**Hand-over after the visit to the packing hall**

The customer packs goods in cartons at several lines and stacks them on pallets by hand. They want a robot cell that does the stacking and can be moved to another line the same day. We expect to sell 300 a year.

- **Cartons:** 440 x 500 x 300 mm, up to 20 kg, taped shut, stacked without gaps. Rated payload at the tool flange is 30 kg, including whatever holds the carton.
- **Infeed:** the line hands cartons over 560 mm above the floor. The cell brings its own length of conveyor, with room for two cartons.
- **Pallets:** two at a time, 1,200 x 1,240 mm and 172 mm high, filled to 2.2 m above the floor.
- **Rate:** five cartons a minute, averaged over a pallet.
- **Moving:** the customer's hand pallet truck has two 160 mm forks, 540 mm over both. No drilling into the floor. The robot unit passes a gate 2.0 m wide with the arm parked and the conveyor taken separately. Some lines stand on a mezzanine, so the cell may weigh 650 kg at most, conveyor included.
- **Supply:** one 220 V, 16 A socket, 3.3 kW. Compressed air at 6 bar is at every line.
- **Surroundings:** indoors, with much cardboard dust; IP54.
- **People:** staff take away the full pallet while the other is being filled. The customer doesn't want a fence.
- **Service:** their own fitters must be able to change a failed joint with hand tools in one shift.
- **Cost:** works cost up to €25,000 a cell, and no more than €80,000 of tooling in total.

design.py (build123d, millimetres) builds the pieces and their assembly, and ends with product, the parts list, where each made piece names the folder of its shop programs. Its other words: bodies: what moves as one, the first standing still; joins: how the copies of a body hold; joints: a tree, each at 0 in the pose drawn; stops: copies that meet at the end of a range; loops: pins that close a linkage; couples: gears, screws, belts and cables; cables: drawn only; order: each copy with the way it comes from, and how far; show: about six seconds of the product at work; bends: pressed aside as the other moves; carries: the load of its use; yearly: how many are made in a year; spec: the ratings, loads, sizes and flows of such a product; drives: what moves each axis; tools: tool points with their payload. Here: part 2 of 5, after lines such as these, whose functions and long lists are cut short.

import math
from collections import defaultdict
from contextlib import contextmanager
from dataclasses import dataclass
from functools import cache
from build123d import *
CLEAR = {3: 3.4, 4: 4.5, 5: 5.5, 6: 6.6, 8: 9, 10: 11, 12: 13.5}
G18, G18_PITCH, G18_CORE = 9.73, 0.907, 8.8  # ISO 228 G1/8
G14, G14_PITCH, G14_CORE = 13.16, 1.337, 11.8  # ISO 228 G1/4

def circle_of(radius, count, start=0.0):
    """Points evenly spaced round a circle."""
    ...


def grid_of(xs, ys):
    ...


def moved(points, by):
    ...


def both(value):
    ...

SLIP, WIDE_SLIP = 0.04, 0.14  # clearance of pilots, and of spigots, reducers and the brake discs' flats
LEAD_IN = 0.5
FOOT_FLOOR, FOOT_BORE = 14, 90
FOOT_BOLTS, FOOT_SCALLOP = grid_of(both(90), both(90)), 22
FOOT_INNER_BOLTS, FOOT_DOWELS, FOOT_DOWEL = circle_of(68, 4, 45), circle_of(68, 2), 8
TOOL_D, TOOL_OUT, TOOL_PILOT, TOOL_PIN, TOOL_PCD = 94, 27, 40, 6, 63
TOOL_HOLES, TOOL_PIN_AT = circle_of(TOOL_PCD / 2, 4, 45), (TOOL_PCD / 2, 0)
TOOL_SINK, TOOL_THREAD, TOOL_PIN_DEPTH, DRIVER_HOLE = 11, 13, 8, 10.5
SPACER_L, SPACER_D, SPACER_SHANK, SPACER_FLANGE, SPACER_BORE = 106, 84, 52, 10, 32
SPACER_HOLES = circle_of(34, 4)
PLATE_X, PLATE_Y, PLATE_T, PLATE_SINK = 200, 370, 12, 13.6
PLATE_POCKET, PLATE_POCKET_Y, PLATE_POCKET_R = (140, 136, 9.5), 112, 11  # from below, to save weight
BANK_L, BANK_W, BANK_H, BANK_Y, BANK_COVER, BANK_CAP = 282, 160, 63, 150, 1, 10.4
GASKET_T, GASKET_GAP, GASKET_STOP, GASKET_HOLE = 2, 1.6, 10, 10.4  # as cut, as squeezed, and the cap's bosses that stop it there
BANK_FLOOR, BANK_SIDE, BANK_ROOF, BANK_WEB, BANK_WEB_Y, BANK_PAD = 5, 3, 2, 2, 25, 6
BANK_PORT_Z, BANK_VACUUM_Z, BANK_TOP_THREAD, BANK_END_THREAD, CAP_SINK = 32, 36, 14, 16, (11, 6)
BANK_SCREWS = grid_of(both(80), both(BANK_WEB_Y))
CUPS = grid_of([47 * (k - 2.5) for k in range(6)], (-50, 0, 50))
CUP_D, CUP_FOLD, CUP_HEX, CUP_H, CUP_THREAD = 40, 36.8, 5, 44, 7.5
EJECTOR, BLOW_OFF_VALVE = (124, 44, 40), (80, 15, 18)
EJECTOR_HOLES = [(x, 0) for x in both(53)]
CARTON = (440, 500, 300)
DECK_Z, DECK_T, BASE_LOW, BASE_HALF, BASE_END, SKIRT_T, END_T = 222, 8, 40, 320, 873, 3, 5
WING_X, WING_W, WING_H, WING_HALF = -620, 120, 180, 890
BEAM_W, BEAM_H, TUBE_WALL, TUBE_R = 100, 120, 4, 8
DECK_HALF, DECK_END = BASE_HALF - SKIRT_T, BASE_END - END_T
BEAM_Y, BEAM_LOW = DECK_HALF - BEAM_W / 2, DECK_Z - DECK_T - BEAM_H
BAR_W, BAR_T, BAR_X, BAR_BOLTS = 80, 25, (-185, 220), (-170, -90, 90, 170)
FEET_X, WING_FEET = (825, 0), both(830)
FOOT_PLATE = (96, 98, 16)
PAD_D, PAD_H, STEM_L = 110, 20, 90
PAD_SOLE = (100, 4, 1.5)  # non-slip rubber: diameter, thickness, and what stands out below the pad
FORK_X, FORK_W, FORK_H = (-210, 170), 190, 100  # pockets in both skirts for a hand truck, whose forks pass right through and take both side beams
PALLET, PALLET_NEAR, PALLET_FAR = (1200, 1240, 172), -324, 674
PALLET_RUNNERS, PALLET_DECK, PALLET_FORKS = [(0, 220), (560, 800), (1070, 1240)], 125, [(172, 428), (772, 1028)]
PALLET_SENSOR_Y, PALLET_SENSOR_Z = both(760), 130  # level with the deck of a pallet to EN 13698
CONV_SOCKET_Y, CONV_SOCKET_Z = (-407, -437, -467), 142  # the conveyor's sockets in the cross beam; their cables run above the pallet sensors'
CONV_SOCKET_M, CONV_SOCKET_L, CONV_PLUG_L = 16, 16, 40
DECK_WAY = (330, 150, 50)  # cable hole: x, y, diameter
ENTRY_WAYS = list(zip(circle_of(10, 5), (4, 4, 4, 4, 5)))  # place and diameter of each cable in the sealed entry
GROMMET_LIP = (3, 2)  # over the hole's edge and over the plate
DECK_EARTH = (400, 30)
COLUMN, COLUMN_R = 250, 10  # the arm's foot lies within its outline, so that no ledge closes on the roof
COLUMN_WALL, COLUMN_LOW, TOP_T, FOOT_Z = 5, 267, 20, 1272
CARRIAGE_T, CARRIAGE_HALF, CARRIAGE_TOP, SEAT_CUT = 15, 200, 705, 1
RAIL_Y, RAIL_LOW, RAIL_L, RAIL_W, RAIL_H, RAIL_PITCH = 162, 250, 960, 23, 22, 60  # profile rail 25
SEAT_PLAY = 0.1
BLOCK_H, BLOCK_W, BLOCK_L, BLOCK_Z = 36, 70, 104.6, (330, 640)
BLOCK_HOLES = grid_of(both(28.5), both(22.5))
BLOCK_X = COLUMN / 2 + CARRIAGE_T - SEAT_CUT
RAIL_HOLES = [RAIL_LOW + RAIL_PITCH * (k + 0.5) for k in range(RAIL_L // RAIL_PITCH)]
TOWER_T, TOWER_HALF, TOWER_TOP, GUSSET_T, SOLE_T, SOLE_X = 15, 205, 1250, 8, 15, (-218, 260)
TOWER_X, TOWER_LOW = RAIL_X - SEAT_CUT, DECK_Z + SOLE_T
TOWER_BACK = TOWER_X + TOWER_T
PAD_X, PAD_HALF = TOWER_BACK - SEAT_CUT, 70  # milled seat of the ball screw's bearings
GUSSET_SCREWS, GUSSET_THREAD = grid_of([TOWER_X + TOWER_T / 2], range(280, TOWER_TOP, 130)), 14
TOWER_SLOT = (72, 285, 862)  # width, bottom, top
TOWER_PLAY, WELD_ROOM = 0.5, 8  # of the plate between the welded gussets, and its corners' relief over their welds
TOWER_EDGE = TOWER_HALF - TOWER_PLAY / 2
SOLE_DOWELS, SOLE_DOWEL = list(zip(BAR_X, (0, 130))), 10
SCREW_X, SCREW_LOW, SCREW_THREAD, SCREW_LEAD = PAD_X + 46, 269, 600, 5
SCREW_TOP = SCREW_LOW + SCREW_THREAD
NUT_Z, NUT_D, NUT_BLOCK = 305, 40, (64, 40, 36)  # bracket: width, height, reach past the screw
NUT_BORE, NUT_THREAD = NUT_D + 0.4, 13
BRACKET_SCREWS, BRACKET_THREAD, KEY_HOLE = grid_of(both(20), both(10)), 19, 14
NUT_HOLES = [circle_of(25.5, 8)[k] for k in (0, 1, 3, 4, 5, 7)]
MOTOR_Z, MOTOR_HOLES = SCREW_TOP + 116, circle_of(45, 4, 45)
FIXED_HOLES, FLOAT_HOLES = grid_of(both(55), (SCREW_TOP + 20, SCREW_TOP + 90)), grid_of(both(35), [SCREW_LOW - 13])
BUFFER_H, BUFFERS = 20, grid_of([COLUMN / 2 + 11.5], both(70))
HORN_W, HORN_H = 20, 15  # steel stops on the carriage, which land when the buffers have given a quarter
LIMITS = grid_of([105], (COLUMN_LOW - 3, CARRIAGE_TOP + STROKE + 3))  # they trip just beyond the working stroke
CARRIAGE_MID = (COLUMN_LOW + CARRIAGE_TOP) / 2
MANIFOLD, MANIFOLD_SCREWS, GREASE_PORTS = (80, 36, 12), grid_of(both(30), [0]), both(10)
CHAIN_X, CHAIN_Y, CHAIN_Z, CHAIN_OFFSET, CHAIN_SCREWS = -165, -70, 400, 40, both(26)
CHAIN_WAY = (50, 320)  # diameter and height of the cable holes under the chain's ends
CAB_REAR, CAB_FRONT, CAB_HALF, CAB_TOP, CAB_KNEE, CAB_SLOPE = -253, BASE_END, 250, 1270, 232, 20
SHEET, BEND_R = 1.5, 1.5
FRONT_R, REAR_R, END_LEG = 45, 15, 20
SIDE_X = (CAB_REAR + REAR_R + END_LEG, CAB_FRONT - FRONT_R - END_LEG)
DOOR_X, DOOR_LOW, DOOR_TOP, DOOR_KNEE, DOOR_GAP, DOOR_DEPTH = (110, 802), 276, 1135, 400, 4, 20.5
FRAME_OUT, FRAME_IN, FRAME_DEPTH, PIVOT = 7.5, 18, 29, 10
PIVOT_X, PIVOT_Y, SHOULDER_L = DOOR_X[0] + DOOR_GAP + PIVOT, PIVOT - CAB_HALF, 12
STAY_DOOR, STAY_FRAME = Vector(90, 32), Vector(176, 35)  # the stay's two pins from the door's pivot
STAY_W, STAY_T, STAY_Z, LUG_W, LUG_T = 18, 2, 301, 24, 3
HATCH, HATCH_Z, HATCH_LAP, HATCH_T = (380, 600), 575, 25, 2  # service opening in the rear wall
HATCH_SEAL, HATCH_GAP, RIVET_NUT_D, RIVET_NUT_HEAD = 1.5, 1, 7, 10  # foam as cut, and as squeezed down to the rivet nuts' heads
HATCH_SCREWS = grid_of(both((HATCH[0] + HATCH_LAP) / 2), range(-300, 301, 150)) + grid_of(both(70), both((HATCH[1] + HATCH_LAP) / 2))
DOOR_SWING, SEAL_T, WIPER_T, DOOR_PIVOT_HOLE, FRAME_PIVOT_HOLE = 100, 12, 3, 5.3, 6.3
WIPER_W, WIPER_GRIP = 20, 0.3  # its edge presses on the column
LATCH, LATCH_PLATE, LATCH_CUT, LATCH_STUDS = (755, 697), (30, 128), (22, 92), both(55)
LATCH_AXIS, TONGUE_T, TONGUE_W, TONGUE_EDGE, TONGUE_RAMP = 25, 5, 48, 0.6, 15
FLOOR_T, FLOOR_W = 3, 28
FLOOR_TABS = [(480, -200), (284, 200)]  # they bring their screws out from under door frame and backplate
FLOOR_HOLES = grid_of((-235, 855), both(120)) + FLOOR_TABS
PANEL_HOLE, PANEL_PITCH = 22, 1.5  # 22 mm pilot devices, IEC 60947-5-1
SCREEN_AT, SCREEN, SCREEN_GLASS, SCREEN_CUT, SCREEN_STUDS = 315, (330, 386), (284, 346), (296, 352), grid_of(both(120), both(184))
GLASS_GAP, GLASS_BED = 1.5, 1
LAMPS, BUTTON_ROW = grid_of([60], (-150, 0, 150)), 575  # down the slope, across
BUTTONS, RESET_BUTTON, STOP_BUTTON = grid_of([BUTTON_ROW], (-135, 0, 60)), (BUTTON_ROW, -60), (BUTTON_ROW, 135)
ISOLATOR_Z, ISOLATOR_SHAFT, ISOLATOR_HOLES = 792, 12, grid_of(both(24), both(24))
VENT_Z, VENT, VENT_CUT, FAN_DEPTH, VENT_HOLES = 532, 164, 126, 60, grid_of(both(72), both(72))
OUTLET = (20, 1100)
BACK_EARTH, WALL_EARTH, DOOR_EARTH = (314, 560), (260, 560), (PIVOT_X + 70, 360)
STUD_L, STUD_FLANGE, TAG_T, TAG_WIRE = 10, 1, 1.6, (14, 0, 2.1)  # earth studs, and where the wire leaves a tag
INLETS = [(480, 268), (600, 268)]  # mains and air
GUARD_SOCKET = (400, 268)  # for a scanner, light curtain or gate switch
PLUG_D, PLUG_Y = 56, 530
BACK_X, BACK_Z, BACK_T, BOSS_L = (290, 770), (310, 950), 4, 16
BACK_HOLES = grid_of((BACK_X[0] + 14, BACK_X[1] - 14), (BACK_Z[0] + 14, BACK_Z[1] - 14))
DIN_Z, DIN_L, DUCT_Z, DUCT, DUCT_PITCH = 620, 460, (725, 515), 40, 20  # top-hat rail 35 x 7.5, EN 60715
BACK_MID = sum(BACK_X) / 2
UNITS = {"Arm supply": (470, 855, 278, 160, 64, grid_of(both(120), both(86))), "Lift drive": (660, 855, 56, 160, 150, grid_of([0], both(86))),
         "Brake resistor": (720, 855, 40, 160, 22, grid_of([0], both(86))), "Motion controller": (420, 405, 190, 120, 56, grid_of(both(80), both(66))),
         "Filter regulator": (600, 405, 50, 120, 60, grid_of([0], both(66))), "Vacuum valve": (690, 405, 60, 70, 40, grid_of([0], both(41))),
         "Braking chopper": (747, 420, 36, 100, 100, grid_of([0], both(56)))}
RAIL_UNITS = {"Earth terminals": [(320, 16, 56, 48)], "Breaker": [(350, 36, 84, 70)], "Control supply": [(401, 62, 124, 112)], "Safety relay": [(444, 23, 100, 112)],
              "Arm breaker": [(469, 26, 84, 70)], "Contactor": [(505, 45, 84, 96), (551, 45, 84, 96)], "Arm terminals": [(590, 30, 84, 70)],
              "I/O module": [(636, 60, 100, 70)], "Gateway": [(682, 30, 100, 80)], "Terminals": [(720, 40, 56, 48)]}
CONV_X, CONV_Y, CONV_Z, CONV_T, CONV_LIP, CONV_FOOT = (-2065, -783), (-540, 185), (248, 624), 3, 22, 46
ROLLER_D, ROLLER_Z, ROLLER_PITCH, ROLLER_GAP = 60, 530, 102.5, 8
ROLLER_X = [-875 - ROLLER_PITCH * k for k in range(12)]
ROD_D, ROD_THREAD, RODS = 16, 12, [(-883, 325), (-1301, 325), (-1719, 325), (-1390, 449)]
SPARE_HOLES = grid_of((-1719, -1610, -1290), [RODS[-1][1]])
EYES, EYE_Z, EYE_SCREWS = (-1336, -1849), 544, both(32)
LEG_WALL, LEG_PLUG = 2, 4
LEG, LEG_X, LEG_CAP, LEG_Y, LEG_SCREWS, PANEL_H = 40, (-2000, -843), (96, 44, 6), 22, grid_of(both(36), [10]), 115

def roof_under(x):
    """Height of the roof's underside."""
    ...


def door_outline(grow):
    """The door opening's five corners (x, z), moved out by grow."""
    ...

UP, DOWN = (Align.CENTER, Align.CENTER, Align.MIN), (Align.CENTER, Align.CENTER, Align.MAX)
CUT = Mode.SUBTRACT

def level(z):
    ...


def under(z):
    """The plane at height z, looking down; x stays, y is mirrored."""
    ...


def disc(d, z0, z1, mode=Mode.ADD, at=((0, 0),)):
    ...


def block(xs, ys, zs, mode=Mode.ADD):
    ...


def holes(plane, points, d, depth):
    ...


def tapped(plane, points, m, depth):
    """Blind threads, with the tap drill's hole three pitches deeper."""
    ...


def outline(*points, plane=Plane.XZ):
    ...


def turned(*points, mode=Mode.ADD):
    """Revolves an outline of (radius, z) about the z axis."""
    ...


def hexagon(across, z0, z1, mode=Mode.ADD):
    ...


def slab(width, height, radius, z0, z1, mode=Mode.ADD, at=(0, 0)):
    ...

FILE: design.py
# ================================================================ gripper
def tool_spacer_section():
    r, shank, bore, pilot, low = SPACER_D / 2, SPACER_SHANK / 2, SPACER_BORE / 2, (TOOL_PILOT - SLIP) / 2, -SPACER_L
    return [(bore, low - 4), (pilot - LEAD_IN, low - 4), (pilot, low - 4 + LEAD_IN), (pilot, low), (r, low), (r, low + SPACER_FLANGE), (shank, low + SPACER_FLANGE),
            (shank, -SPACER_FLANGE), (r, -SPACER_FLANGE), (r, 0), (pilot, 0), (pilot, 4 - LEAD_IN), (pilot - LEAD_IN, 4), (bore, 4)]


@cache
def make_tool_spacer():
    with BuildPart() as spacer:
        turned(*tool_spacer_section())
        holes(level(0), TOOL_HOLES, CLEAR[6], SPACER_FLANGE)
        holes(level(0), [TOOL_PIN_AT], TOOL_PIN, SPACER_FLANGE)
        holes(under(-SPACER_L), TOOL_HOLES, DRIVER_HOLE, SPACER_FLANGE)  # way for the upper screws
        holes(under(-SPACER_L), SPACER_HOLES, 6, SPACER_FLANGE)
    return spacer.part


PLATE_BANK_HOLES = [(x, side * BANK_Y + y) for side in (-1, 1) for x, y in BANK_SCREWS]


@cache
def make_gripper_plate():
    with BuildPart() as plate:
        slab(PLATE_X, PLATE_Y, 6, 0, PLATE_T)
        disc(TOOL_PILOT + 0.3, 0, PLATE_T, CUT)
        for y in both(PLATE_POCKET_Y):
            slab(*PLATE_POCKET[:2], PLATE_POCKET_R, 0, PLATE_POCKET[2], CUT, (0, y))
        disc(CLEAR[6], 0, PLATE_T, CUT, SPACER_HOLES + PLATE_BANK_HOLES)
        disc(CLEAR[5], 0, PLATE_T, CUT, EJECTOR_HOLES)
        with Locations(*[(x, y, PLATE_T) for x, y in PLATE_BANK_HOLES]):
            CounterSinkHole(CLEAR[6] / 2, PLATE_SINK / 2, PLATE_T, 90)
        with Locations(*[Pos(x, y) * Rot(X=180) for x, y in SPACER_HOLES]):
            CounterSinkHole(CLEAR[6] / 2, PLATE_SINK / 2, PLATE_T, 90)
    return plate.part


def bank_section():
    """The extrusion: outline and chambers, as (y, z)."""
    w, top, groove, wall = BANK_W / 2, BANK_H - BANK_ROOF, (BANK_H - 14, BANK_H - 8), BANK_W / 2 - BANK_SIDE
    side = [(w, 0), (w, groove[0]), (w - 1, groove[0]), (w - 1, groove[1]), (w, groove[1]), (w, BANK_H)]
    web = [(BANK_WEB / 2, BANK_FLOOR), (BANK_WEB / 2, BANK_PORT_Z - 10), (7.5, BANK_PORT_Z - 5), (7.5, BANK_PORT_Z + 5), (BANK_WEB / 2, BANK_PORT_Z + 10),
           (BANK_WEB / 2, BANK_H - 20), (6, BANK_H - 16), (6, top)]
    pad = [(wall, BANK_VACUUM_Z + 12), (w - BANK_PAD, BANK_VACUUM_Z + 9), (w - BANK_PAD, BANK_VACUUM_Z - 9), (wall, BANK_VACUUM_Z - 12)]
    outer = lambda *inlet: [(BANK_WEB_Y + y, z) for y, z in web] + [(wall, top), *inlet, (wall, BANK_FLOOR)]
    inner = [(BANK_WEB_Y - y, z) for y, z in web]
    mirrored = lambda points: [(-y, z) for y, z in reversed(points)]
    return side + mirrored(side), [outer(*pad), inner + mirrored(inner), mirrored(outer())]


BANK_ENDS = [Plane((side * BANK_L / 2, 0, BANK_PORT_Z), x_dir=(0, side, 0), z_dir=(side, 0, 0)) for side in (-1, 1)]
BANK_PORTS = [(y, 0) for y in both(BANK_WEB_Y)]
BANK_INLET = Plane((0, BANK_W / 2, BANK_VACUUM_Z), x_dir=(1, 0, 0), z_dir=(0, 1, 0))


@cache
def make_cup_bank():
    skin, chambers = bank_section()
    with BuildPart() as bank:
        extrude(outline(*skin, plane=Plane.YZ), BANK_L / 2, both=True)
        for chamber in chambers:
            extrude(outline(*chamber, plane=Plane.YZ), BANK_L / 2, both=True, mode=CUT)
        disc(G18, 0, BANK_FLOOR, CUT, CUPS)
        tapped(level(BANK_H), BANK_SCREWS, 6, BANK_TOP_THREAD)
        for end in BANK_ENDS:
            tapped(end, BANK_PORTS, 6, BANK_END_THREAD)
        holes(BANK_INLET, [(0, 0)], G14, BANK_PAD)
    return bank.part


@cache
def make_bank_cover():
    with BuildPart() as cover:
        block(both(BANK_L / 2), both(BANK_W / 2), (0, BANK_COVER))
        disc(CLEAR[6], 0, BANK_COVER, CUT, BANK_SCREWS)
    return cover.part


CROSS_WAY = (110, 12, BANK_FLOOR + 8 - BANK_PORT_Z, 5)  # joins the three chambers: length, width, height, depth
CAP_MID = (BANK_H + BANK_COVER) / 2 - BANK_PORT_Z


@cache
def make_bank_cap():
    with BuildPart() as cap:
        slab(BANK_W + 4, BANK_H + BANK_COVER, 3, 0, BANK_CAP, at=(0, CAP_MID))
        disc(GASKET_STOP, -GASKET_GAP, 0, at=BANK_PORTS)
        with Locations(*[(x, y, BANK_CAP) for x, y in BANK_PORTS]):
            CounterBoreHole(CLEAR[6] / 2, CAP_SINK[0] / 2, CAP_SINK[1], BANK_CAP + GASKET_GAP)
        with BuildSketch():
            with Locations((0, CROSS_WAY[2])):
                SlotOverall(CROSS_WAY[0], CROSS_WAY[1])
        extrude(amount=CROSS_WAY[3], mode=CUT)
    return cap.part


@cache
def make_bank_gasket():
    with BuildPart() as gasket:
        block(both(BANK_W / 2), (-BANK_PORT_Z, BANK_H - BANK_PORT_Z), (0, GASKET_T))
        disc(GASKET_HOLE, 0, GASKET_T, CUT, BANK_PORTS)
        with BuildSketch():
            with Locations((0, CROSS_WAY[2])):
                SlotOverall(CROSS_WAY[0], CROSS_WAY[1])
        extrude(amount=GASKET_T, mode=CUT)
    return gasket.part


@cache
def make_cup_fitting():
    with BuildPart() as fitting:
        hexagon(14, -CUP_HEX, 0)
        disc(G18, 0, CUP_THREAD)
        disc(8, -CUP_HEX - 7, 0)
        disc(4, -20, 20, CUT)
    return fitting.part


@cache
def make_cup():
    neck, wall, fold = 6.4, 2.4, (CUP_H - 7) / 2.6
    side = [(neck, -CUP_HEX), (neck, -CUP_HEX - 7)]
    for k in range(2):
        z = -CUP_HEX - 7 - k * fold
        side += [(CUP_FOLD / 2, z - 0.45 * fold), (CUP_FOLD / 2, z - 0.55 * fold), (neck + 6, z - fold)]
    side += [(CUP_D / 2, -CUP_HEX - CUP_H)]
    with BuildPart() as cup:
        turned(*side, *[(r - wall, z) for r, z in reversed(side)])
    return cup.part


@cache
def make_push_fitting():
    with BuildPart() as fitting:
        disc(G14, -6, 0)
        hexagon(17, 0, 7)
        disc(16, 7, 18)
        disc(7, -6, 18, CUT)
        disc(10, 3, 18, CUT)
    return fitting.part


EJECTOR_PORT_Z = BANK_VACUUM_Z - BANK_H - BANK_COVER


@cache
def make_ejector():
    length, width, height = EJECTOR
    valve_l, valve_w, valve_h = BLOW_OFF_VALVE
    with BuildPart() as ejector:
        slab(length, width, 4, -height, 0)
        holes(level(0), EJECTOR_HOLES, 5, 10)
        disc(14, 0, 10)
        block(both(valve_l / 2), (width / 2, width / 2 + valve_w), (-1 - valve_h, -1))  # blow-off valve
        with Locations((0, 0, EJECTOR_PORT_Z)):
            Cylinder(8, width + 16, rotation=(90, 0, 0))  # vacuum ports
            with Locations((-length / 2, 0, 0)):
                Cylinder(10, 50, rotation=(0, 90, 0))  # silencer
            Cylinder(5, width + 16, rotation=(90, 0, 0), mode=CUT)
        disc(8, EJECTOR_PORT_Z, 10, CUT)
    return ejector.part


@cache
def make_carton():
    x, y, z = CARTON
    with BuildPart() as carton:
        block(both(x / 2), both(y / 2), (-z, 0))
        fillet(carton.edges(), 4)
    return carton.part


# ================================================================ base; flat pieces lie on z = 0 and are stood up in the assembly
def box_tube(width, height, wall, radius, z0, z1):
    slab(width, height, radius, z0, z1)
    slab(width - 2 * wall, height - 2 * wall, radius - wall, z0, z1, CUT)


def plate(points, thickness):
    extrude(outline(*points, plane=Plane.XY), thickness, dir=(0, 0, 1))


TOWER_BOLTS = grid_of(BAR_X, BAR_BOLTS)


@cache
def make_deck():
    with BuildPart() as deck:
        block((WING_X, DECK_END), both(DECK_HALF), (0, DECK_T))
        disc(CLEAR[12], 0, DECK_T, CUT, TOWER_BOLTS)
        disc(SOLE_DOWEL, 0, DECK_T, CUT, SOLE_DOWELS)
        disc(6, 0, DECK_T, CUT, FLOOR_HOLES)
        disc(4, 0, DECK_T, CUT, [DECK_EARTH])
        disc(DECK_WAY[2], 0, DECK_T, CUT, [DECK_WAY[:2]])
    return deck.part


@cache
def make_skirt():
    with BuildPart() as skirt:
        block((WING_X, BASE_END), (BASE_LOW, DECK_Z), (0, SKIRT_T))
        for x in FORK_X:
            slab(FORK_W, 2 * FORK_H, 10, 0, SKIRT_T, CUT, (x, 0))
    return skirt.part


@cache
def make_end_plate():
    side = [(DECK_HALF - BEAM_W - 4, BASE_LOW), (DECK_HALF - BEAM_W - 4, BEAM_LOW), (DECK_HALF, BEAM_LOW), (DECK_HALF, DECK_Z)]
    with BuildPart() as end:
        plate(side + [(-y, z) for y, z in reversed(side)], END_T)
    return end.part


BEAM_UNDER = Plane((0, -BEAM_H / 2, 0), x_dir=(0, 0, 1), z_dir=(0, -1, 0))
WING_UNDER = Plane((0, -WING_H / 2, 0), x_dir=(0, 0, 1), z_dir=(0, -1, 0))
WING_INSIDE = Plane((-WING_W / 2, PALLET_SENSOR_Z - DECK_Z + WING_H / 2, 0), x_dir=(0, 0, 1), z_dir=(-1, 0, 0))
WING_OUTSIDE = Plane((WING_W / 2, CONV_SOCKET_Z - DECK_Z + WING_H / 2, 0), x_dir=(0, 0, 1), z_dir=(1, 0, 0))
STEM_HOLE, WING_WAY, SENSOR_M = 17.5, 50, 18


@cache
def make_side_beam():
    with BuildPart() as beam:
        box_tube(BEAM_W, BEAM_H, TUBE_WALL, TUBE_R, WING_X, DECK_END)
        holes(BEAM_UNDER, [(x, 0) for x in FEET_X], STEM_HOLE, TUBE_WALL)
    return beam.part


@cache
def make_cross_beam():
    with BuildPart() as beam:
        box_tube(WING_W, WING_H, TUBE_WALL, TUBE_R, -WING_HALF, WING_HALF)
        holes(WING_UNDER, [(y, 0) for y in WING_FEET], STEM_HOLE, TUBE_WALL)
        holes(WING_INSIDE, [(y, 0) for y in PALLET_SENSOR_Y], SENSOR_M, TUBE_WALL)
        holes(WING_INSIDE, [(0, 0)], WING_WAY, TUBE_WALL)
        holes(WING_OUTSIDE, [(y, 0) for y in CONV_SOCKET_Y], CONV_SOCKET_M, TUBE_WALL)
    return beam.part


@cache
def make_beam_cap():
    with BuildPart() as cap:
        slab(WING_W - 2, WING_H - 2, TUBE_R - 1, 0, SKIRT_T)
    return cap.part


@cache
def make_cross_bar():
    with BuildPart() as bar:
        block(both(BAR_W / 2), both(DECK_HALF - BEAM_W), (0, BAR_T))
        disc(12, 0, BAR_T, CUT, grid_of([0], BAR_BOLTS))
    return bar.part


@cache
def make_foot_plate():
    with BuildPart() as pad:
        slab(*FOOT_PLATE[:2], 2, 0, FOOT_PLATE[2])
        disc(16, 0, FOOT_PLATE[2], CUT)
    return pad.part


@cache
def make_levelling_foot():
    sole, thickness, proud = PAD_SOLE
    with BuildPart() as foot:
        turned((0, thickness), (sole / 2, thickness), (sole / 2, proud), (PAD_D / 2, proud), (PAD_D / 2, 11), (PAD_D / 2 - 6, 16), (14, PAD_H), (8, PAD_H),
               (8, PAD_H + STEM_L), (0, PAD_H + STEM_L))
    return foot.part


@cache
def make_foot_sole():
    with BuildPart() as sole:
        disc(PAD_SOLE[0], 0, PAD_SOLE[1])
    return sole.part


@cache
def make_pallet_sensor():
    """Its face lies on z = 0, with two holes for a pin spanner."""
    with BuildPart() as sensor:
        disc(SENSOR_M, -40, 0)
        holes(level(0), grid_of(both(6.5), [0]), 2, 2)
    return sensor.part


@cache
def make_conveyor_socket():
    """It is screwed into the cross beam's wall, and drawn with its cable plug."""
    with BuildPart() as socket:
        disc(CONV_SOCKET_M, -CONV_SOCKET_L, 0)
        hexagon(20, 0, 4)
        disc(15, 4, CONV_PLUG_L)
    return socket.part


@cache
def make_barrel_sensor(m, length):
    """Threaded sensor with its lock nut on z = 0; the barrel points down."""
    with BuildPart() as sensor:
        disc(m, -length, 0)
        hexagon(m + 6, 0, 1.5)
    return sensor.part


@cache
def make_grommet(hole, wall):
    """The plate lies under z = 0."""
    r, (lip, height) = hole / 2, GROMMET_LIP
    with BuildPart() as grommet:
        turned((r - lip, height), (r + lip, height), (r + lip, 0), (r, 0), (r, -wall), (r + lip, -wall), (r + lip, -wall - height), (r - lip, -wall - height))
        fillet(grommet.edges().filter_by(GeomType.CIRCLE).filter_by(lambda e: e.radius < r - 1), 1.5)
    return grommet.part


@cache
def make_cable_entry():
    with BuildPart() as entry:
        add(make_grommet(DECK_WAY[2], DECK_T))
        disc(DECK_WAY[2] - GROMMET_LIP[0], -4, 0)
        for at, d in ENTRY_WAYS:
            disc(d, -4, 0, CUT, [at])
    return entry.part


@cache
def make_pallet():
    x, y, z = PALLET
    with BuildPart() as pallet:
        block((0, x), (0, y), (PALLET_DECK, z))
        for runner in PALLET_RUNNERS:
            block((0, x), runner, (0, PALLET_DECK))
        for fork in PALLET_FORKS:
            block(fork, (0, y), (33, PALLET_DECK), CUT)
    return pallet.part


# ================================================================ lift
@cache
def make_sole():
    with BuildPart() as sole:
        block(SOLE_X, both(TOWER_HALF + GUSSET_T + 2), (0, SOLE_T))
        slab(220, 300, 20, 0, SOLE_T, CUT, (-20, 0))
        block((PAD_X - 1, SOLE_X[1]), both(52), (0, SOLE_T), CUT)  # the ball screw comes up through here
        disc(CLEAR[12], 0, SOLE_T, CUT, TOWER_BOLTS)
        disc(SOLE_DOWEL, 0, SOLE_T, CUT, SOLE_DOWELS)
        disc(6, 0, SOLE_T, CUT, BUFFERS)
    return sole.part


TOWER_EDGES = [Plane((side * TOWER_EDGE, 0, TOWER_T / 2), x_dir=(0, 1, 0), z_dir=(side, 0, 0)) for side in (-1, 1)]
EDGE_HOLES = [(z, 0) for _, z in GUSSET_SCREWS]


@cache
def make_tower_plate():
    """Its x and y are the machine's y and z; the rails lie on z = 0. It is machined on both faces and screwed between the gussets."""
    width, low, top = TOWER_SLOT
    with BuildPart() as tower:
        block(both(TOWER_EDGE), (TOWER_LOW, TOWER_TOP), (0, TOWER_T))
        chamfer(tower.edges().filter_by(Axis.Z).group_by(Axis.Y)[0], WELD_ROOM)
        slab(width, top - low, 8, 0, TOWER_T, CUT, (0, (low + top) / 2))
        for y in both(RAIL_Y):
            block((y - RAIL_W / 2 - SEAT_PLAY, y + RAIL_W / 2 + SEAT_PLAY), (TOWER_LOW, TOWER_TOP), (0, SEAT_CUT), CUT)
        block(both(PAD_HALF), (TOWER_LOW, TOWER_TOP), (TOWER_T - SEAT_CUT, TOWER_T), CUT)
        for edge in TOWER_EDGES:
            tapped(edge, EDGE_HOLES, 8, GUSSET_THREAD)
        disc(6, 0, TOWER_T, CUT, grid_of(both(RAIL_Y), RAIL_HOLES))
        disc(8, 0, TOWER_T, CUT, FIXED_HOLES + FLOAT_HOLES)
        disc(12, 0, TOWER_T, CUT, LIMITS)
    return tower.part


CHAIN_FIXED_HOLES = [(CHAIN_X + x, CHAIN_Z) for x in CHAIN_SCREWS]


@cache
def make_gusset():
    rear, front = SOLE_X[0] + 10, TOWER_BACK + 8
    with BuildPart() as gusset:
        plate([(rear, TOWER_LOW), (front, TOWER_LOW), (front, TOWER_TOP), (COLUMN / 2 - 10, TOWER_TOP), (rear, CHAIN_Z + 40)], GUSSET_T)
        with BuildSketch() as window:
            Polygon((-80, 320), (80, 320), (80, 880), (-80, 480), align=None)
            fillet(window.vertices(), 20)
        extrude(amount=GUSSET_T, mode=CUT)
        disc(CHAIN_WAY[0], 0, GUSSET_T, CUT, [(CHAIN_X, CHAIN_WAY[1])])
        disc(5, 0, GUSSET_T, CUT, CHAIN_FIXED_HOLES)
        disc(CLEAR[8], 0, GUSSET_T, CUT, GUSSET_SCREWS)
    return gusset.part


@cache
def make_stop_bar():
    with BuildPart() as bar:
        block((COLUMN / 2 + 2, TOWER_X - 8), both(TOWER_HALF), (0, TOWER_T))
        disc(6, 0, TOWER_T, CUT, BUFFERS)
    return bar.part


COLUMN_REAR, COLUMN_FRONT = (Plane((side * COLUMN / 2, 0, 0), x_dir=(0, side, 0), z_dir=(side, 0, 0)) for side in (-1, 1))
COLUMN_WAY = [(-CHAIN_Y, CHAIN_WAY[1])]
COLUMN_THREADS = [(x - CHAIN_Y, CHAIN_Z) for x in CHAIN_SCREWS] + moved(MANIFOLD_SCREWS, (0, CARRIAGE_MID))
BRACKET_HOLES = moved(BRACKET_SCREWS, (0, NUT_Z + NUT_BLOCK[1] / 2))


@cache
def make_column():
    with BuildPart() as column:
        box_tube(COLUMN, COLUMN, COLUMN_WALL, COLUMN_R, COLUMN_LOW, FOOT_Z - TOP_T)
        holes(COLUMN_REAR, COLUMN_WAY, CHAIN_WAY[0], COLUMN_WALL)
        holes(COLUMN_REAR, COLUMN_THREADS, 5, COLUMN_WALL)
        holes(COLUMN_FRONT, BRACKET_HOLES, CLEAR[10], COLUMN_WALL)
        holes(COLUMN_REAR, BRACKET_HOLES, KEY_HOLE, COLUMN_WALL)  # way for the driver
    return column.part


@cache
def make_column_top():
    with BuildPart() as top:
        slab(COLUMN, COLUMN, COLUMN_R, 0, TOP_T)
        disc(FOOT_BORE, 0, TOP_T, CUT)
        disc(12, 0, TOP_T, CUT, FOOT_BOLTS + FOOT_INNER_BOLTS)
        disc(FOOT_DOWEL, 0, TOP_T, CUT, FOOT_DOWELS)
    return top.part


CARRIAGE_HOLES = [(y + u, z + v) for y in both(RAIL_Y) for z in BLOCK_Z for u, v in BLOCK_HOLES]
BLOCK_SHOULDER, BRACKET_SEAT = RAIL_Y - BLOCK_W / 2 - SEAT_PLAY, NUT_BLOCK[0] / 2 + 2
CARRIAGE_WAIST, CARRIAGE_EAR, CARRIAGE_LUG = 105, 113, (150, 36)

CARRIAGE_PINS = moved(grid_of(both(138), both(24)), (0, CARRIAGE_MID))  # beside the column; they hold the weldment in the milling cradle


def carriage_outline():
    end, (reach, half) = CARRIAGE_TOP - CARRIAGE_MID, CARRIAGE_LUG
    quarter = [(reach, half), (CARRIAGE_WAIST, half), (CARRIAGE_WAIST, end - CARRIAGE_EAR), (CARRIAGE_HALF, end - CARRIAGE_EAR),
               (CARRIAGE_HALF, end + HORN_H), (CARRIAGE_HALF - HORN_W, end + HORN_H), (CARRIAGE_HALF - HORN_W, end)]
    side = [(y, -z) for y, z in reversed(quarter)] + quarter
    return moved(side + [(-y, z) for y, z in reversed(side)], (0, CARRIAGE_MID))


@cache
def make_carriage():
    with BuildPart() as carriage:
        plate(carriage_outline(), CARRIAGE_T)
        reach, cut = CARRIAGE_TOP + HORN_H - CARRIAGE_MID, (CARRIAGE_T - SEAT_CUT, CARRIAGE_T)
        for side, end in grid_of(both(1), both(1)):
            block((side * BLOCK_SHOULDER, side * CARRIAGE_HALF), (CARRIAGE_MID + end * 2 * CARRIAGE_LUG[1], CARRIAGE_MID + end * reach), cut, CUT)
        block(both(BRACKET_SEAT), (CARRIAGE_MID - reach, CARRIAGE_MID + reach), cut, CUT)
        disc(CLEAR[10], 0, CARRIAGE_T, CUT, BRACKET_HOLES)
        disc(CLEAR[8], 0, CARRIAGE_T, CUT, CARRIAGE_HOLES)
        disc(CLEAR[6], 0, CARRIAGE_T, CUT, CARRIAGE_PINS)
    return carriage.part


NUT_BLOCK_X = (BLOCK_X - SCREW_X, NUT_BLOCK[2])
BRACKET_FOOT = Plane((NUT_BLOCK_X[0], 0, NUT_BLOCK[1] / 2), x_dir=(0, 1, 0), z_dir=(-1, 0, 0))


@cache
def make_nut_bracket():
    with BuildPart() as bracket:
        block(NUT_BLOCK_X, both(NUT_BLOCK[0] / 2), (0, NUT_BLOCK[1]))
        turned((0, 0), (NUT_BORE / 2 + LEAD_IN, 0), (NUT_BORE / 2, LEAD_IN), (NUT_BORE / 2, NUT_BLOCK[1]), (0, NUT_BLOCK[1]), mode=CUT)
        tapped(under(0), NUT_HOLES, 6, NUT_THREAD)
        tapped(BRACKET_FOOT, BRACKET_SCREWS, 10, BRACKET_THREAD)
    return bracket.part


@cache
def make_rail():
    with BuildPart() as rail:
        block(both(RAIL_W / 2), (RAIL_LOW, RAIL_LOW + RAIL_L), (0, RAIL_H))
        for side in (-1, 1):
            block((side * 8.3, side * 12), (RAIL_LOW, RAIL_LOW + RAIL_L), (9, 15), CUT)
        disc(7, 0, RAIL_H, CUT, grid_of([0], RAIL_HOLES))
        disc(11, RAIL_H - 9, RAIL_H, CUT, grid_of([0], RAIL_HOLES))
    return rail.part


@cache
def make_rail_block():
    with BuildPart() as carriage:
        block(both(23.5), both(BLOCK_L / 2), (5.5, BLOCK_H - 2))
        block(both(BLOCK_W / 2), both(39.3), (BLOCK_H - 14, BLOCK_H))
        block(both(RAIL_W / 2 + 0.1), both(BLOCK_L), (0, RAIL_H + 0.1), CUT)
        for side in (-1, 1):
            block((side * 8.4, side * 12), both(BLOCK_L / 2), (9.1, 14.9))
        holes(level(BLOCK_H), BLOCK_HOLES, 8, 14)
    return carriage.part


@cache
def make_ball_screw():
    with BuildPart() as screw:
        disc(25, SCREW_LOW, SCREW_TOP)
        disc(20, SCREW_LOW - 16, SCREW_TOP + 53)
        disc(17, SCREW_TOP, SCREW_TOP + 78)
    return screw.part


@cache
def make_ball_nut():
    with BuildPart() as nut:
        disc(62, -10, 0)
        block(both(40), both(24), (-10, 0), Mode.INTERSECT)
        disc(NUT_D, 0, 41)
        disc(25, -10, 41, CUT)
        disc(CLEAR[6], -10, 0, CUT, NUT_HOLES)
    return nut.part


SUPPORT_FOOT = PAD_X - SCREW_X


@cache
def make_fixed_support():
    with BuildPart() as support:
        block((SUPPORT_FOOT, SUPPORT_FOOT + 14), both(68), (SCREW_TOP, MOTOR_Z))
        block((SUPPORT_FOOT, 32), both(40), (SCREW_TOP, SCREW_TOP + 36))
        block((SUPPORT_FOOT, 40), both(40), (MOTOR_Z - 12, MOTOR_Z))
        for side in (-1, 1):
            block((SUPPORT_FOOT, 10), (side * 32, side * 40), (SCREW_TOP, MOTOR_Z))
        turned((0, SCREW_TOP), (15.2, SCREW_TOP), (15.2, SCREW_TOP + 7.9), (20.2, SCREW_TOP + 7.9), (20.2, SCREW_TOP + 28.1), (15.2, SCREW_TOP + 28.1),
               (15.2, SCREW_TOP + 36), (0, SCREW_TOP + 36), mode=CUT)
        disc(70, MOTOR_Z - 12, MOTOR_Z, CUT)
        holes(level(MOTOR_Z), MOTOR_HOLES, 5, 12)
        holes(Plane.YZ.offset(SUPPORT_FOOT + 14), FIXED_HOLES, CLEAR[8], 14)
    return support.part


@cache
def make_fixed_sleeve():
    with BuildPart() as sleeve:
        disc(30, SCREW_TOP, SCREW_TOP + 38)
        disc(40, SCREW_TOP + 8, SCREW_TOP + 28)
        hexagon(30, SCREW_TOP + 38, SCREW_TOP + 52)
        disc(19.98, SCREW_TOP, SCREW_TOP + 38, CUT)
        disc(20, SCREW_TOP + 38, SCREW_TOP + 52, CUT)
    return sleeve.part


@cache
def make_floating_support():
    with BuildPart() as support:
        block((SUPPORT_FOOT, 28), both(27), (SCREW_LOW - 26, SCREW_LOW - 1))
        block((SUPPORT_FOOT, SUPPORT_FOOT + 24), both(44), (SCREW_LOW - 26, SCREW_LOW - 1))
        disc(27.4, SCREW_LOW - 26, SCREW_LOW, CUT)
        holes(Plane.YZ.offset(SUPPORT_FOOT + 24), FLOAT_HOLES, CLEAR[8], 24)
    return support.part


COUPLING_SCREWS, COUPLING_SEAT = grid_of([14], (8, 38)), 4


@cache
def make_coupling():
    with BuildPart() as coupling:
        disc(40, 0, 46)
        turned((15, 20), (20, 20), (20, 26), (15, 26), mode=CUT)
        disc(17, 0, 22, CUT)
        disc(19, 22, 46, CUT)
        for z0, z1 in ((0, 20), (26, 46)):
            block(both(0.6), (0, 20), (z0, z1), CUT)
        holes(Plane.YZ.offset(20), COUPLING_SCREWS, 7.6, 20 - COUPLING_SEAT)
        holes(Plane.YZ.offset(20), COUPLING_SCREWS, CLEAR[4], 20)
        holes(Plane.YZ, COUPLING_SCREWS, 4, 12)
    return coupling.part


@cache
def make_lift_motor():
    with BuildPart() as motor:
        slab(80, 80, 4, 0, 8)
        extrude(outline(*[(x * a, y * b) for x, y, order in ((1, 1, 1), (-1, 1, -1), (-1, -1, 1), (1, -1, -1)) for a, b in ((40, 14), (14, 40))[::order]], plane=level(8)), 140)
        disc(72, 148, 172)
        disc(69.96, -3, 0)
        block((36, 52), both(12), (100, 135))  # sockets
        disc(19.4, -3, 130, CUT)
        disc(CLEAR[5], 0, 8, CUT, MOTOR_HOLES)
    return motor.part


@cache
def make_lift_rotor():
    with BuildPart() as shaft:
        disc(19, -35, 129)
    return shaft.part


@cache
def make_buffer():
    with BuildPart() as buffer:
        disc(20, 0, BUFFER_H)
        disc(6, -12, 0)
    return buffer.part


@cache
def make_grease_manifold():
    """Four nipples, each with its own line to a rail block."""
    length, width, height = MANIFOLD
    nipples = grid_of(both(12), GREASE_PORTS)
    with BuildPart() as manifold:
        slab(length, width, 2, 0, height)
        disc(8, height, height + 3, at=nipples)
        disc(4.5, height, height + 8, at=nipples)
        disc(6.5, height + 6, height + 10, at=nipples)
        disc(CLEAR[5], 0, height, CUT, MANIFOLD_SCREWS)
    return manifold.part


@cache
def make_chain_bracket():
    with BuildPart() as bracket:
        block(both(34), both(15), (0, 5))
        block(both(20), both(15), (0, CHAIN_OFFSET + 20))
        with Locations((0, 0, CHAIN_OFFSET)):
            Cylinder(16, 30, rotation=(90, 0, 0), mode=CUT)
        disc(CLEAR[5], 0, 5, CUT, grid_of(CHAIN_SCREWS, [0]))
    return bracket.part


# ================================================================ cabinet
def side_outline():
    knee = CAB_KNEE - SHEET * math.tan(math.radians(CAB_SLOPE / 2))
    return [(SIDE_X[0], DECK_Z), (SIDE_X[1], DECK_Z), (SIDE_X[1], roof_under(SIDE_X[1])), (knee, roof_under(0)), (SIDE_X[0], roof_under(0))]


@cache
def make_near_wall():
    with BuildPart() as wall:
        plate(side_outline(), SHEET)
        extrude(outline(*door_outline(0), plane=Plane.XY), SHEET, dir=(0, 0, 1), mode=CUT)
    return wall.part


@cache
def make_far_wall():
    with BuildPart() as wall:
        plate(side_outline(), SHEET)
        slab(VENT_CUT, VENT_CUT, 2, 0, SHEET, CUT, OUTLET)
        disc(CLEAR[4], 0, SHEET, CUT, moved(VENT_HOLES, OUTLET))
        disc(PANEL_HOLE + 0.4, 0, SHEET, CUT, [*INLETS, GUARD_SOCKET])
    return wall.part


def end_wall(radius, top):
    """A channel with round corners: its face on x = 0, its legs toward -x."""
    for inset, mode in ((0, Mode.ADD), (SHEET, CUT)):
        slab(400 - 2 * inset, 2 * (CAB_HALF - inset), radius - inset, DECK_Z, top, mode, (-200, 0))
    block((-400, -radius - END_LEG), both(CAB_HALF), (DECK_Z, top), CUT)


def hatch_openings(hole):
    with BuildSketch() as sketch:
        RectangleRounded(*HATCH, 12)
        with Locations(*HATCH_SCREWS):
            Circle(hole / 2)
    return sketch.sketch


@cache
def make_rear_wall():
    with BuildPart() as wall:
        end_wall(REAR_R, roof_under(0))
        extrude(Plane.YZ * Pos(0, HATCH_Z) * hatch_openings(RIVET_NUT_D), -SHEET, mode=CUT)
    return wall.part


@cache
def make_hatch():
    with BuildPart() as hatch:
        slab(HATCH[0] + 2 * HATCH_LAP, HATCH[1] + 2 * HATCH_LAP, 12, 0, HATCH_T)
        disc(CLEAR[5], 0, HATCH_T, CUT, HATCH_SCREWS)
    return hatch.part


@cache
def make_hatch_seal():
    with BuildPart() as seal:
        slab(HATCH[0] + 2 * HATCH_LAP, HATCH[1] + 2 * HATCH_LAP, 12, 0, HATCH_SEAL)
        extrude(hatch_openings(RIVET_NUT_HEAD + 1), HATCH_SEAL, mode=CUT)
    return seal.part


@cache
def make_rivet_nut():
    """The sheet lies under z = 0; the fold that forms behind it is left out"""
    with BuildPart() as nut:
        disc(RIVET_NUT_HEAD, 0, HATCH_GAP)
        disc(RIVET_NUT_D, -14, 0)
        disc(5, -12, HATCH_GAP, CUT)
    return nut.part


@cache
def make_front_wall():
    with BuildPart() as wall:
        end_wall(FRONT_R, CAB_TOP)
        extrude(outline((-100, roof_under(CAB_FRONT - 100)), (1, roof_under(CAB_FRONT + 1)), (1, CAB_TOP), (-100, CAB_TOP)), 300, both=True, mode=CUT)
        with BuildSketch(Plane.YZ):
            with Locations((0, VENT_Z)):
                RectangleRounded(VENT_CUT, VENT_CUT, 2)
        extrude(amount=-SHEET, mode=CUT)
        holes(Plane.YZ, moved(VENT_HOLES, (0, VENT_Z)) + moved(ISOLATOR_HOLES, (0, ISOLATOR_Z)), CLEAR[4], SHEET)
        holes(Plane.YZ, [(0, ISOLATOR_Z)], ISOLATOR_SHAFT, SHEET)
    return wall.part


CONSOLE = Plane(Pos(CAB_KNEE, 0, CAB_TOP) * Rot(Y=CAB_SLOPE))
ROOF_SETBACK = (BEND_R + SHEET) * math.tan(math.radians(CAB_SLOPE / 2))
CONSOLE_L = (CAB_FRONT - CAB_KNEE) / math.cos(math.radians(CAB_SLOPE))


def roof_level():
    with BuildSketch() as sketch:
        with Locations((CAB_REAR, 0)):
            Rectangle(CAB_KNEE - ROOF_SETBACK - CAB_REAR, 2 * CAB_HALF, align=(Align.MIN, Align.CENTER))
        fillet(sketch.vertices().group_by(Axis.X)[0], REAR_R)
        RectangleRounded(COLUMN + 6, COLUMN + 6, COLUMN_R + 3, mode=CUT)
    return sketch.sketch


def roof_console():
    with BuildSketch() as sketch:
        with Locations((ROOF_SETBACK, 0)):
            Rectangle(CONSOLE_L - ROOF_SETBACK, 2 * CAB_HALF, align=(Align.MIN, Align.CENTER))
        fillet(sketch.vertices().group_by(Axis.X)[-1], FRONT_R)
        with Locations((SCREEN_AT, 0)):
            RectangleRounded(*SCREEN_CUT, 2, mode=CUT)
        with Locations(*moved(SCREEN_STUDS, (SCREEN_AT, 0))):
            Circle(CLEAR[4] / 2, mode=CUT)
        with Locations(*LAMPS, *BUTTONS, RESET_BUTTON, STOP_BUTTON):
            Circle(PANEL_HOLE / 2 + 0.2, mode=CUT)
    return sketch.sketch


@cache
def make_roof():
    """One sheet with a single bend, laid on the walls and welded; its edges are square"""
    root = CAB_KNEE - ROOF_SETBACK
    with BuildPart() as roof:
        extrude(Pos(0, 0, CAB_TOP) * roof_level(), -SHEET)
        edge = outline((-CAB_HALF, CAB_TOP), (CAB_HALF, CAB_TOP), (CAB_HALF, CAB_TOP - SHEET), (-CAB_HALF, CAB_TOP - SHEET), plane=Plane.YZ.offset(root))
        revolve(edge, Axis((root, 0, CAB_TOP - SHEET - BEND_R), (0, 1, 0)), CAB_SLOPE)
        extrude(CONSOLE.location * roof_console(), -SHEET)
    return roof.part


@cache
def make_floor_frame():
    x0, x1, y = CAB_REAR + SHEET, CAB_FRONT - SHEET, CAB_HALF - SHEET
    with BuildPart() as frame:
        with BuildSketch() as sketch:
            with Locations(((x0 + x1) / 2, 0)):
                Rectangle(x1 - x0, 2 * y)
                fillet(sketch.vertices().group_by(Axis.X)[0], REAR_R - SHEET)
                fillet(sketch.vertices().group_by(Axis.X)[-1], FRONT_R - SHEET)
                RectangleRounded(x1 - x0 - 2 * FLOOR_W, 2 * (y - FLOOR_W), 12, mode=CUT)
            with Locations(*[(u, v + math.copysign(15, v)) for u, v in FLOOR_TABS]):
                SlotCenterToCenter(30, FLOOR_W, rotation=90)
        extrude(amount=FLOOR_T)
        disc(CLEAR[6], 0, FLOOR_T, CUT, FLOOR_HOLES)
    return frame.part


@cache
def make_column_wiper():
    with BuildPart() as wiper:
        slab(COLUMN + 2 * WIPER_W, COLUMN + 2 * WIPER_W, WIPER_W, 0, WIPER_T)
        slab(COLUMN - 2 * WIPER_GRIP, COLUMN - 2 * WIPER_GRIP, COLUMN_R - WIPER_GRIP, 0, WIPER_T, CUT)
    return wiper.part


RELIEF = 1  # at the corners of a folded pan


def pan_edges(grow):
    """Each flange of a pan with that outline: the start of its bend, its direction, its outward normal and its length."""
    web = [Vector(*p) for p in door_outline(grow - BEND_R - SHEET)]
    for a, b in zip(web, web[1:] + web[:1]):
        along = (b - a).normalized()
        yield a + along * RELIEF, along, Vector(along.Y, -along.X), (b - a).length - 2 * RELIEF


def pan(grow, depth):
    """A five-sided web on z = 0 with its edges folded up."""
    plate(door_outline(grow - BEND_R - SHEET), SHEET)
    outer = BEND_R + SHEET
    for start, along, out, length in pan_edges(grow):
        with BuildSketch(Plane(start, x_dir=out, z_dir=-along)) as flange:
            with BuildLine():
                RadiusArc((0, 0), (outer, outer), -outer)
                Polyline((outer, outer), (outer, depth), (BEND_R, depth), (BEND_R, outer))
                RadiusArc((BEND_R, outer), (0, SHEET), BEND_R)
                Line((0, SHEET), (0, 0))
            make_face()
        extrude(flange.sketch, length, dir=along)


def pivot_planes(grow, z):
    return [Plane((PIVOT_X, y, z), z_dir=(0, way, 0)) for y, way in ((DOOR_TOP + grow, 1), (DOOR_LOW - grow, -1))]


def pivot_holes(grow, z, d):
    for plane in pivot_planes(grow, z):
        holes(plane, [(0, 0)], d, SHEET)


@cache
def make_door():
    """Its outer face lies on z = 0 and its returns go down; the corners are welded shut and drawn with their relief"""
    with BuildPart() as door:
        pan(-DOOR_GAP, DOOR_DEPTH)
        slab(*LATCH_CUT, 5, 0, SHEET, CUT, LATCH)
        disc(CLEAR[4], 0, SHEET, CUT, moved(grid_of([0], LATCH_STUDS), LATCH))
        pivot_holes(-DOOR_GAP, PIVOT, DOOR_PIVOT_HOLE)
        mirror(about=Plane.XY, mode=Mode.REPLACE)
    return door.part


@cache
def make_door_frame():
    """Welded behind the opening and at its corners; it carries the pivots and the seal"""
    with BuildPart() as frame:
        pan(FRAME_OUT, FRAME_DEPTH)
        extrude(outline(*door_outline(-FRAME_IN), plane=Plane.XY), SHEET, dir=(0, 0, 1), mode=CUT)
        pivot_holes(FRAME_OUT, FRAME_DEPTH + SHEET - PIVOT, FRAME_PIVOT_HOLE)
    return frame.part


@cache
def make_door_seal():
    with BuildPart() as seal:
        plate(door_outline(0), SEAL_T)
        extrude(outline(*door_outline(-10), plane=Plane.XY), 20, dir=(0, 0, 1), mode=CUT)
    return seal.part


@cache
def make_pivot_screw():
    with BuildPart() as screw:
        disc(10, 0, 4.5)
        disc(6, -SHOULDER_L, 0)
        disc(5, -21.5, 0)
        hexagon(3, 2, 4.5, CUT)
    return screw.part


STAY_SLOT = (STAY_FRAME.length - STAY_DOOR.length - 3, (STAY_FRAME - STAY_DOOR.rotate(Axis.Z, -DOOR_SWING)).length)
DOOR_LUG, FRAME_LUG = STAY_DOOR.Y + PIVOT - SHEET, STAY_FRAME.Y + PIVOT - SHEET - FRAME_DEPTH


@cache
def make_door_stay():
    """The end of its slot stops the door before the skin meets the wall"""
    near, far = round(STAY_SLOT[0]), round(STAY_SLOT[1] - 0.15, 1)
    with BuildPart() as stay:
        with BuildSketch():
            with Locations((far / 2, 0)):
                SlotCenterToCenter(far, STAY_W)
            with Locations(((near + far) / 2, 0)):
                SlotCenterToCenter(far - near, FRAME_PIVOT_HOLE, mode=CUT)
            Circle(FRAME_PIVOT_HOLE / 2, mode=CUT)
        extrude(amount=STAY_T)
    return stay.part


@cache
def make_stay_lug(reach):
    with BuildPart() as lug:
        block(both(LUG_W / 2), (-reach, 9), (0, LUG_T))
        fillet(lug.edges().filter_by(Axis.Z).group_by(Axis.Y)[-1], 6)
        disc(DOOR_PIVOT_HOLE, 0, LUG_T, CUT)
    return lug.part


LATCH_DEPTH = FRAME_DEPTH + SHEET


@cache
def make_latch():
    with BuildPart() as latch:
        slab(*LATCH_PLATE, LATCH_PLATE[0] / 2 - 0.5, 0, 4)
        slab(LATCH_CUT[0] - 0.6, LATCH_CUT[1] - 0.6, 5, -16, 0)
        disc(20, 1 - LATCH_DEPTH, 0, at=[(0, LATCH_AXIS)])
        disc(4, -8, 0, at=grid_of([0], LATCH_STUDS))
        slab(17, 100, 8, 3.4, 4, CUT)
        disc(14.2, -LATCH_DEPTH, 4, CUT, [(0, LATCH_AXIS)])
    return latch.part


@cache
def make_latch_spindle():
    with BuildPart() as spindle:
        disc(14, -LATCH_DEPTH, 3.4)
        block(both(4), both(4), (0.1 - LATCH_DEPTH - TONGUE_T, -LATCH_DEPTH))
        block(both(0.8), both(4), (-4, 3.4), CUT)
        holes(under(-LATCH_DEPTH - TONGUE_T), [(0, 0)], 5, 12)
    return spindle.part


@cache
def make_latch_tongue():
    with BuildPart() as tongue:
        slab(54, TONGUE_W, 8, 0, TONGUE_T, at=(16, 0))
        run = (TONGUE_T - TONGUE_EDGE) / math.tan(math.radians(TONGUE_RAMP))
        for side in (-1, 1):  # ramps that draw the door onto its seal
            y = side * TONGUE_W / 2
            extrude(outline((y, TONGUE_EDGE), (y, TONGUE_T), (y - side * run, TONGUE_T), plane=Plane.YZ), 50, both=True, mode=CUT)
        block(both(4.1), both(4.1), (0, TONGUE_T), CUT)
    return tongue.part


@cache
def make_weld_boss():
    with BuildPart() as boss:
        disc(14, 0, BOSS_L)
        disc(24, 0, 2)
        disc(6, 5, BOSS_L, CUT)
    return boss.part


@cache
def make_earth_stud():
    with BuildPart() as stud:
        disc(5.5, -0.04, STUD_FLANGE)  # melted into the sheet
        disc(4, 0, STUD_L)
    return stud.part


@cache
def make_earth_tag():
    x, _, z = TAG_WIRE
    with BuildPart() as tag:
        disc(8, 0, TAG_T)
        block((0, x - 6), both(2.5), (0, TAG_T))
        with Locations((x, 0, z + 0.01)):
            Cylinder(z, 7, align=DOWN, rotation=(0, 90, 0))
        disc(4.3, 0, TAG_T, CUT)
    return tag.part


@cache
def make_mains_plug():
    """IEC 60309, 2P+E 16 A; its cord enters at z = 0."""
    with BuildPart() as plug:
        turned((0, 0), (14, 0), (16, 22), (24, 34), (PLUG_D / 2, 70), (PLUG_D / 2, 82), (22, 82), (22, 118), (19, 118), (19, 84), (0, 84))
        disc(5, 84, 116, at=circle_of(8.75, 3))
    return plug.part


def back_holes():
    rails = [(BACK_MID + x, z) for x in both(DIN_L / 2 - 8) for z in (DIN_Z, *DUCT_Z)]
    return rails + [hole for x, z, *_, screws in UNITS.values() for hole in moved(screws, (x, z))]


@cache
def make_backplate():
    with BuildPart() as back:
        slab(BACK_X[1] - BACK_X[0], BACK_Z[1] - BACK_Z[0], 4, 0, BACK_T, at=(BACK_MID, sum(BACK_Z) / 2))
        disc(CLEAR[6], 0, BACK_T, CUT, BACK_HOLES)
        disc(4, 0, BACK_T, CUT, back_holes() + [BACK_EARTH])
    return back.part


@cache
def make_unit(name):
    """A boxed unit on its mounting plate, with cooling ribs."""
    _, _, width, height, depth, screws = UNITS[name]
    with BuildPart() as unit:
        block(both(width / 2), both(height / 2 + 10), (0, 2))
        block(both(width / 2), both(height / 2), (0, depth))
        for k in range(-2, 3):
            block(both(width / 2 - 6), (k * height / 8 - 1.5, k * height / 8 + 1.5), (depth - 2, depth), CUT)
        disc(CLEAR[4], 0, 2, CUT, screws)
    return unit.part


@cache
def make_filter_regulator():
    _, _, width, height, depth, screws = UNITS["Filter regulator"]
    with BuildPart() as unit:
        block(both(width / 2), both(height / 2 + 10), (0, 2))
        block(both(width / 2), (-5, 30), (0, depth))
        with Locations((0, -30, depth / 2 + 2)):
            Cylinder(20, 56, rotation=(90, 0, 0))  # bowl
        with Locations((0, 44, depth / 2 + 2)):
            Cylinder(16, 30, rotation=(90, 0, 0))  # knob
        disc(30, depth, depth + 12, at=[(0, 12)])  # gauge
        disc(CLEAR[4], 0, 2, CUT, screws)
    return unit.part


@cache
def make_rail_unit(name):
    _, width, height, depth = RAIL_UNITS[name][0]
    with BuildPart() as unit:
        block(both(width / 2), both(height / 2), (2, depth - 12))
        block(both(width / 2), both(22.5), (2, depth))
        block(both(width), both(17.5), (6.5, 7.5), CUT)
        block(both(width), both(16.9), (0, 7.5), CUT)
    return unit.part


@cache
def make_din_rail():
    side = [(13.5, 0), (13.5, 6.5), (17.5, 6.5), (17.5, 7.5), (12.5, 7.5), (12.5, 1)]
    with BuildPart() as rail:
        extrude(outline(*side, *[(-y, z) for y, z in reversed(side)], plane=Plane.YZ), DIN_L / 2, both=True)
        disc(CLEAR[4], 0, 1, CUT, grid_of(both(DIN_L / 2 - 8), [0]))
    return rail.part


@cache
def make_duct():
    with BuildPart() as duct:
        block(both(DIN_L / 2), both(DUCT / 2), (0, 60))
        block(both(DIN_L / 2), both(DUCT / 2 - 1.5), (1.5, 60), CUT)
        with Locations((0, 0, 8)):
            with GridLocations(DUCT_PITCH, 0, DIN_L // DUCT_PITCH - 1, 1):
                Box(12, DUCT, 52, align=UP, mode=CUT)
        disc(CLEAR[4], 0, 1.5, CUT, grid_of(both(DIN_L / 2 - 8), [0]))
    return duct.part


@cache
def make_touch_panel():
    with BuildPart() as panel:
        slab(*SCREEN, 6, 0, 8)
        chamfer(panel.edges().group_by(Axis.Z)[-1], 2)
        slab(SCREEN_CUT[0] - 2, SCREEN_CUT[1] - 2, 3, -50, 0)
        disc(4, -9, 0, at=SCREEN_STUDS)
        block(both(SCREEN_GLASS[0] / 2 + GLASS_GAP), both(SCREEN_GLASS[1] / 2 + GLASS_GAP), (6 - GLASS_BED, 8), CUT)
    return panel.part


@cache
def make_glass_bed():
    with BuildPart() as bed:
        block(both(SCREEN_GLASS[0] / 2), both(SCREEN_GLASS[1] / 2), (6 - GLASS_BED, 6))
        block(both(SCREEN_GLASS[0] / 2 - 10), both(SCREEN_GLASS[1] / 2 - 10), (6 - GLASS_BED, 6), CUT)
    return bed.part


@cache
def make_touch_glass():
    with BuildPart() as glass:
        block(both(SCREEN_GLASS[0] / 2), both(SCREEN_GLASS[1] / 2), (6, 8))
    return glass.part


@cache
def make_pilot_device(head, height, depth, neck=0):
    """A lamp or button for a 22 mm hole: its head above the panel, its threaded body below."""
    with BuildPart() as device:
        disc(head, neck, height)
        fillet(device.edges().group_by(Axis.Z)[-1], min(height - neck, head / 2) * 0.4)
        disc(27, 0, 2)
        disc(PANEL_HOLE, -14, max(neck, 1))
        disc(19, -depth, 0)
    return device.part


@cache
def make_inlet(bore):
    with BuildPart() as inlet:
        hexagon(27, 0, 6)
        disc(24, 6, 24)
        disc(PANEL_HOLE, -14, 0)
        disc(bore, -14, 24, CUT)
    return inlet.part


@cache
def make_isolator():
    with BuildPart() as switch:
        slab(62, 62, 4, -8, 0)
        disc(52, -70, 0)
        holes(level(0), ISOLATOR_HOLES, 4, 8)
    return switch.part


@cache
def make_isolator_plate():
    with BuildPart() as plate_:
        slab(74, 74, 8, 0, 4)
        disc(56, 4, 12)
        disc(CLEAR[4], 0, 4, CUT, ISOLATOR_HOLES)
    return plate_.part


@cache
def make_isolator_handle():
    with BuildPart() as handle:
        disc(26, 12, 18)
        slab(58, 11, 5, 12, 34, at=(8, 0))
    return handle.part


@cache
def make_vent(depth):
    with BuildPart() as vent:
        slab(VENT, VENT, 5, 0, 7)
        slab(VENT_CUT - 2, VENT_CUT - 2, 3, -depth, 0)
        for k in range(10):  # louvres
            y = 14 * (k - 4.5)
            extrude(outline((y - 5, 7), (y + 4, 7), (y + 7, 1), (y + 1, 1), plane=Plane.YZ), 64, both=True, mode=CUT)
        disc(CLEAR[4], 0, 7, CUT, VENT_HOLES)
        disc(9, 4, 7, CUT, VENT_HOLES)
    return vent.part


# ================================================================ conveyor
def conveyor_holes():
    """Holes in a side: (diameter, points)."""
    return [(CLEAR[8], grid_of(ROLLER_X, [ROLLER_Z])), (CLEAR[6], RODS + SPARE_HOLES), (CLEAR[5], [(x + u, EYE_Z) for x in EYES for u in EYE_SCREWS])]


CONV_BEND = 3
LEG_HOLES = [(x + u, LEG_Y + v) for x in LEG_X for u, v in LEG_SCREWS]


@cache
def make_conveyor_side(hand):
    """A channel whose web lies on z = 0; its flanges go up (hand 1) or down (hand -1)."""
    low, top, outer = *CONV_Z, CONV_BEND + CONV_T
    with BuildPart() as side:
        with BuildSketch(Plane.YZ.offset(CONV_X[0])) as section:
            with Locations(((low + top) / 2, 50)):
                RectangleRounded(top - low, 100, outer)
                RectangleRounded(top - low - 2 * CONV_T, 100 - 2 * CONV_T, CONV_BEND, mode=CUT)
            Polygon((low - 1, CONV_FOOT), (low + 20, CONV_FOOT), (low + 20, CONV_LIP), (top + 1, CONV_LIP), (top + 1, 101), (low - 1, 101), align=None, mode=CUT)
        extrude(amount=CONV_X[1] - CONV_X[0])
        for d, points in conveyor_holes():
            disc(d, 0, CONV_T, CUT, points)
        holes(Plane.XZ.offset(-low), LEG_HOLES, CLEAR[6], CONV_T)
        if hand < 0:
            mirror(about=Plane.XY, mode=Mode.REPLACE)
    return side.part


LEG_L = CONV_Z[0] - LEG_CAP[2]
PANEL_L = CONV_Y[1] - CONV_Y[0] - 2 * LEG_Y - LEG


@cache
def make_leg():
    with BuildPart() as leg:
        box_tube(LEG, LEG, LEG_WALL, 2 * LEG_WALL, LEG_PLUG, LEG_L)
    return leg.part


@cache
def make_leg_plug():
    with BuildPart() as plug:
        slab(LEG, LEG, 2 * LEG_WALL, 0, LEG_PLUG)
        slab(LEG - 2 * LEG_WALL, LEG - 2 * LEG_WALL, LEG_WALL, LEG_PLUG, 18)
    return plug.part


@cache
def make_leg_cap():
    with BuildPart() as cap:
        slab(LEG_CAP[0], LEG_CAP[1], 3, 0, LEG_CAP[2])
        disc(6, 0, LEG_CAP[2], CUT, LEG_SCREWS)
    return cap.part
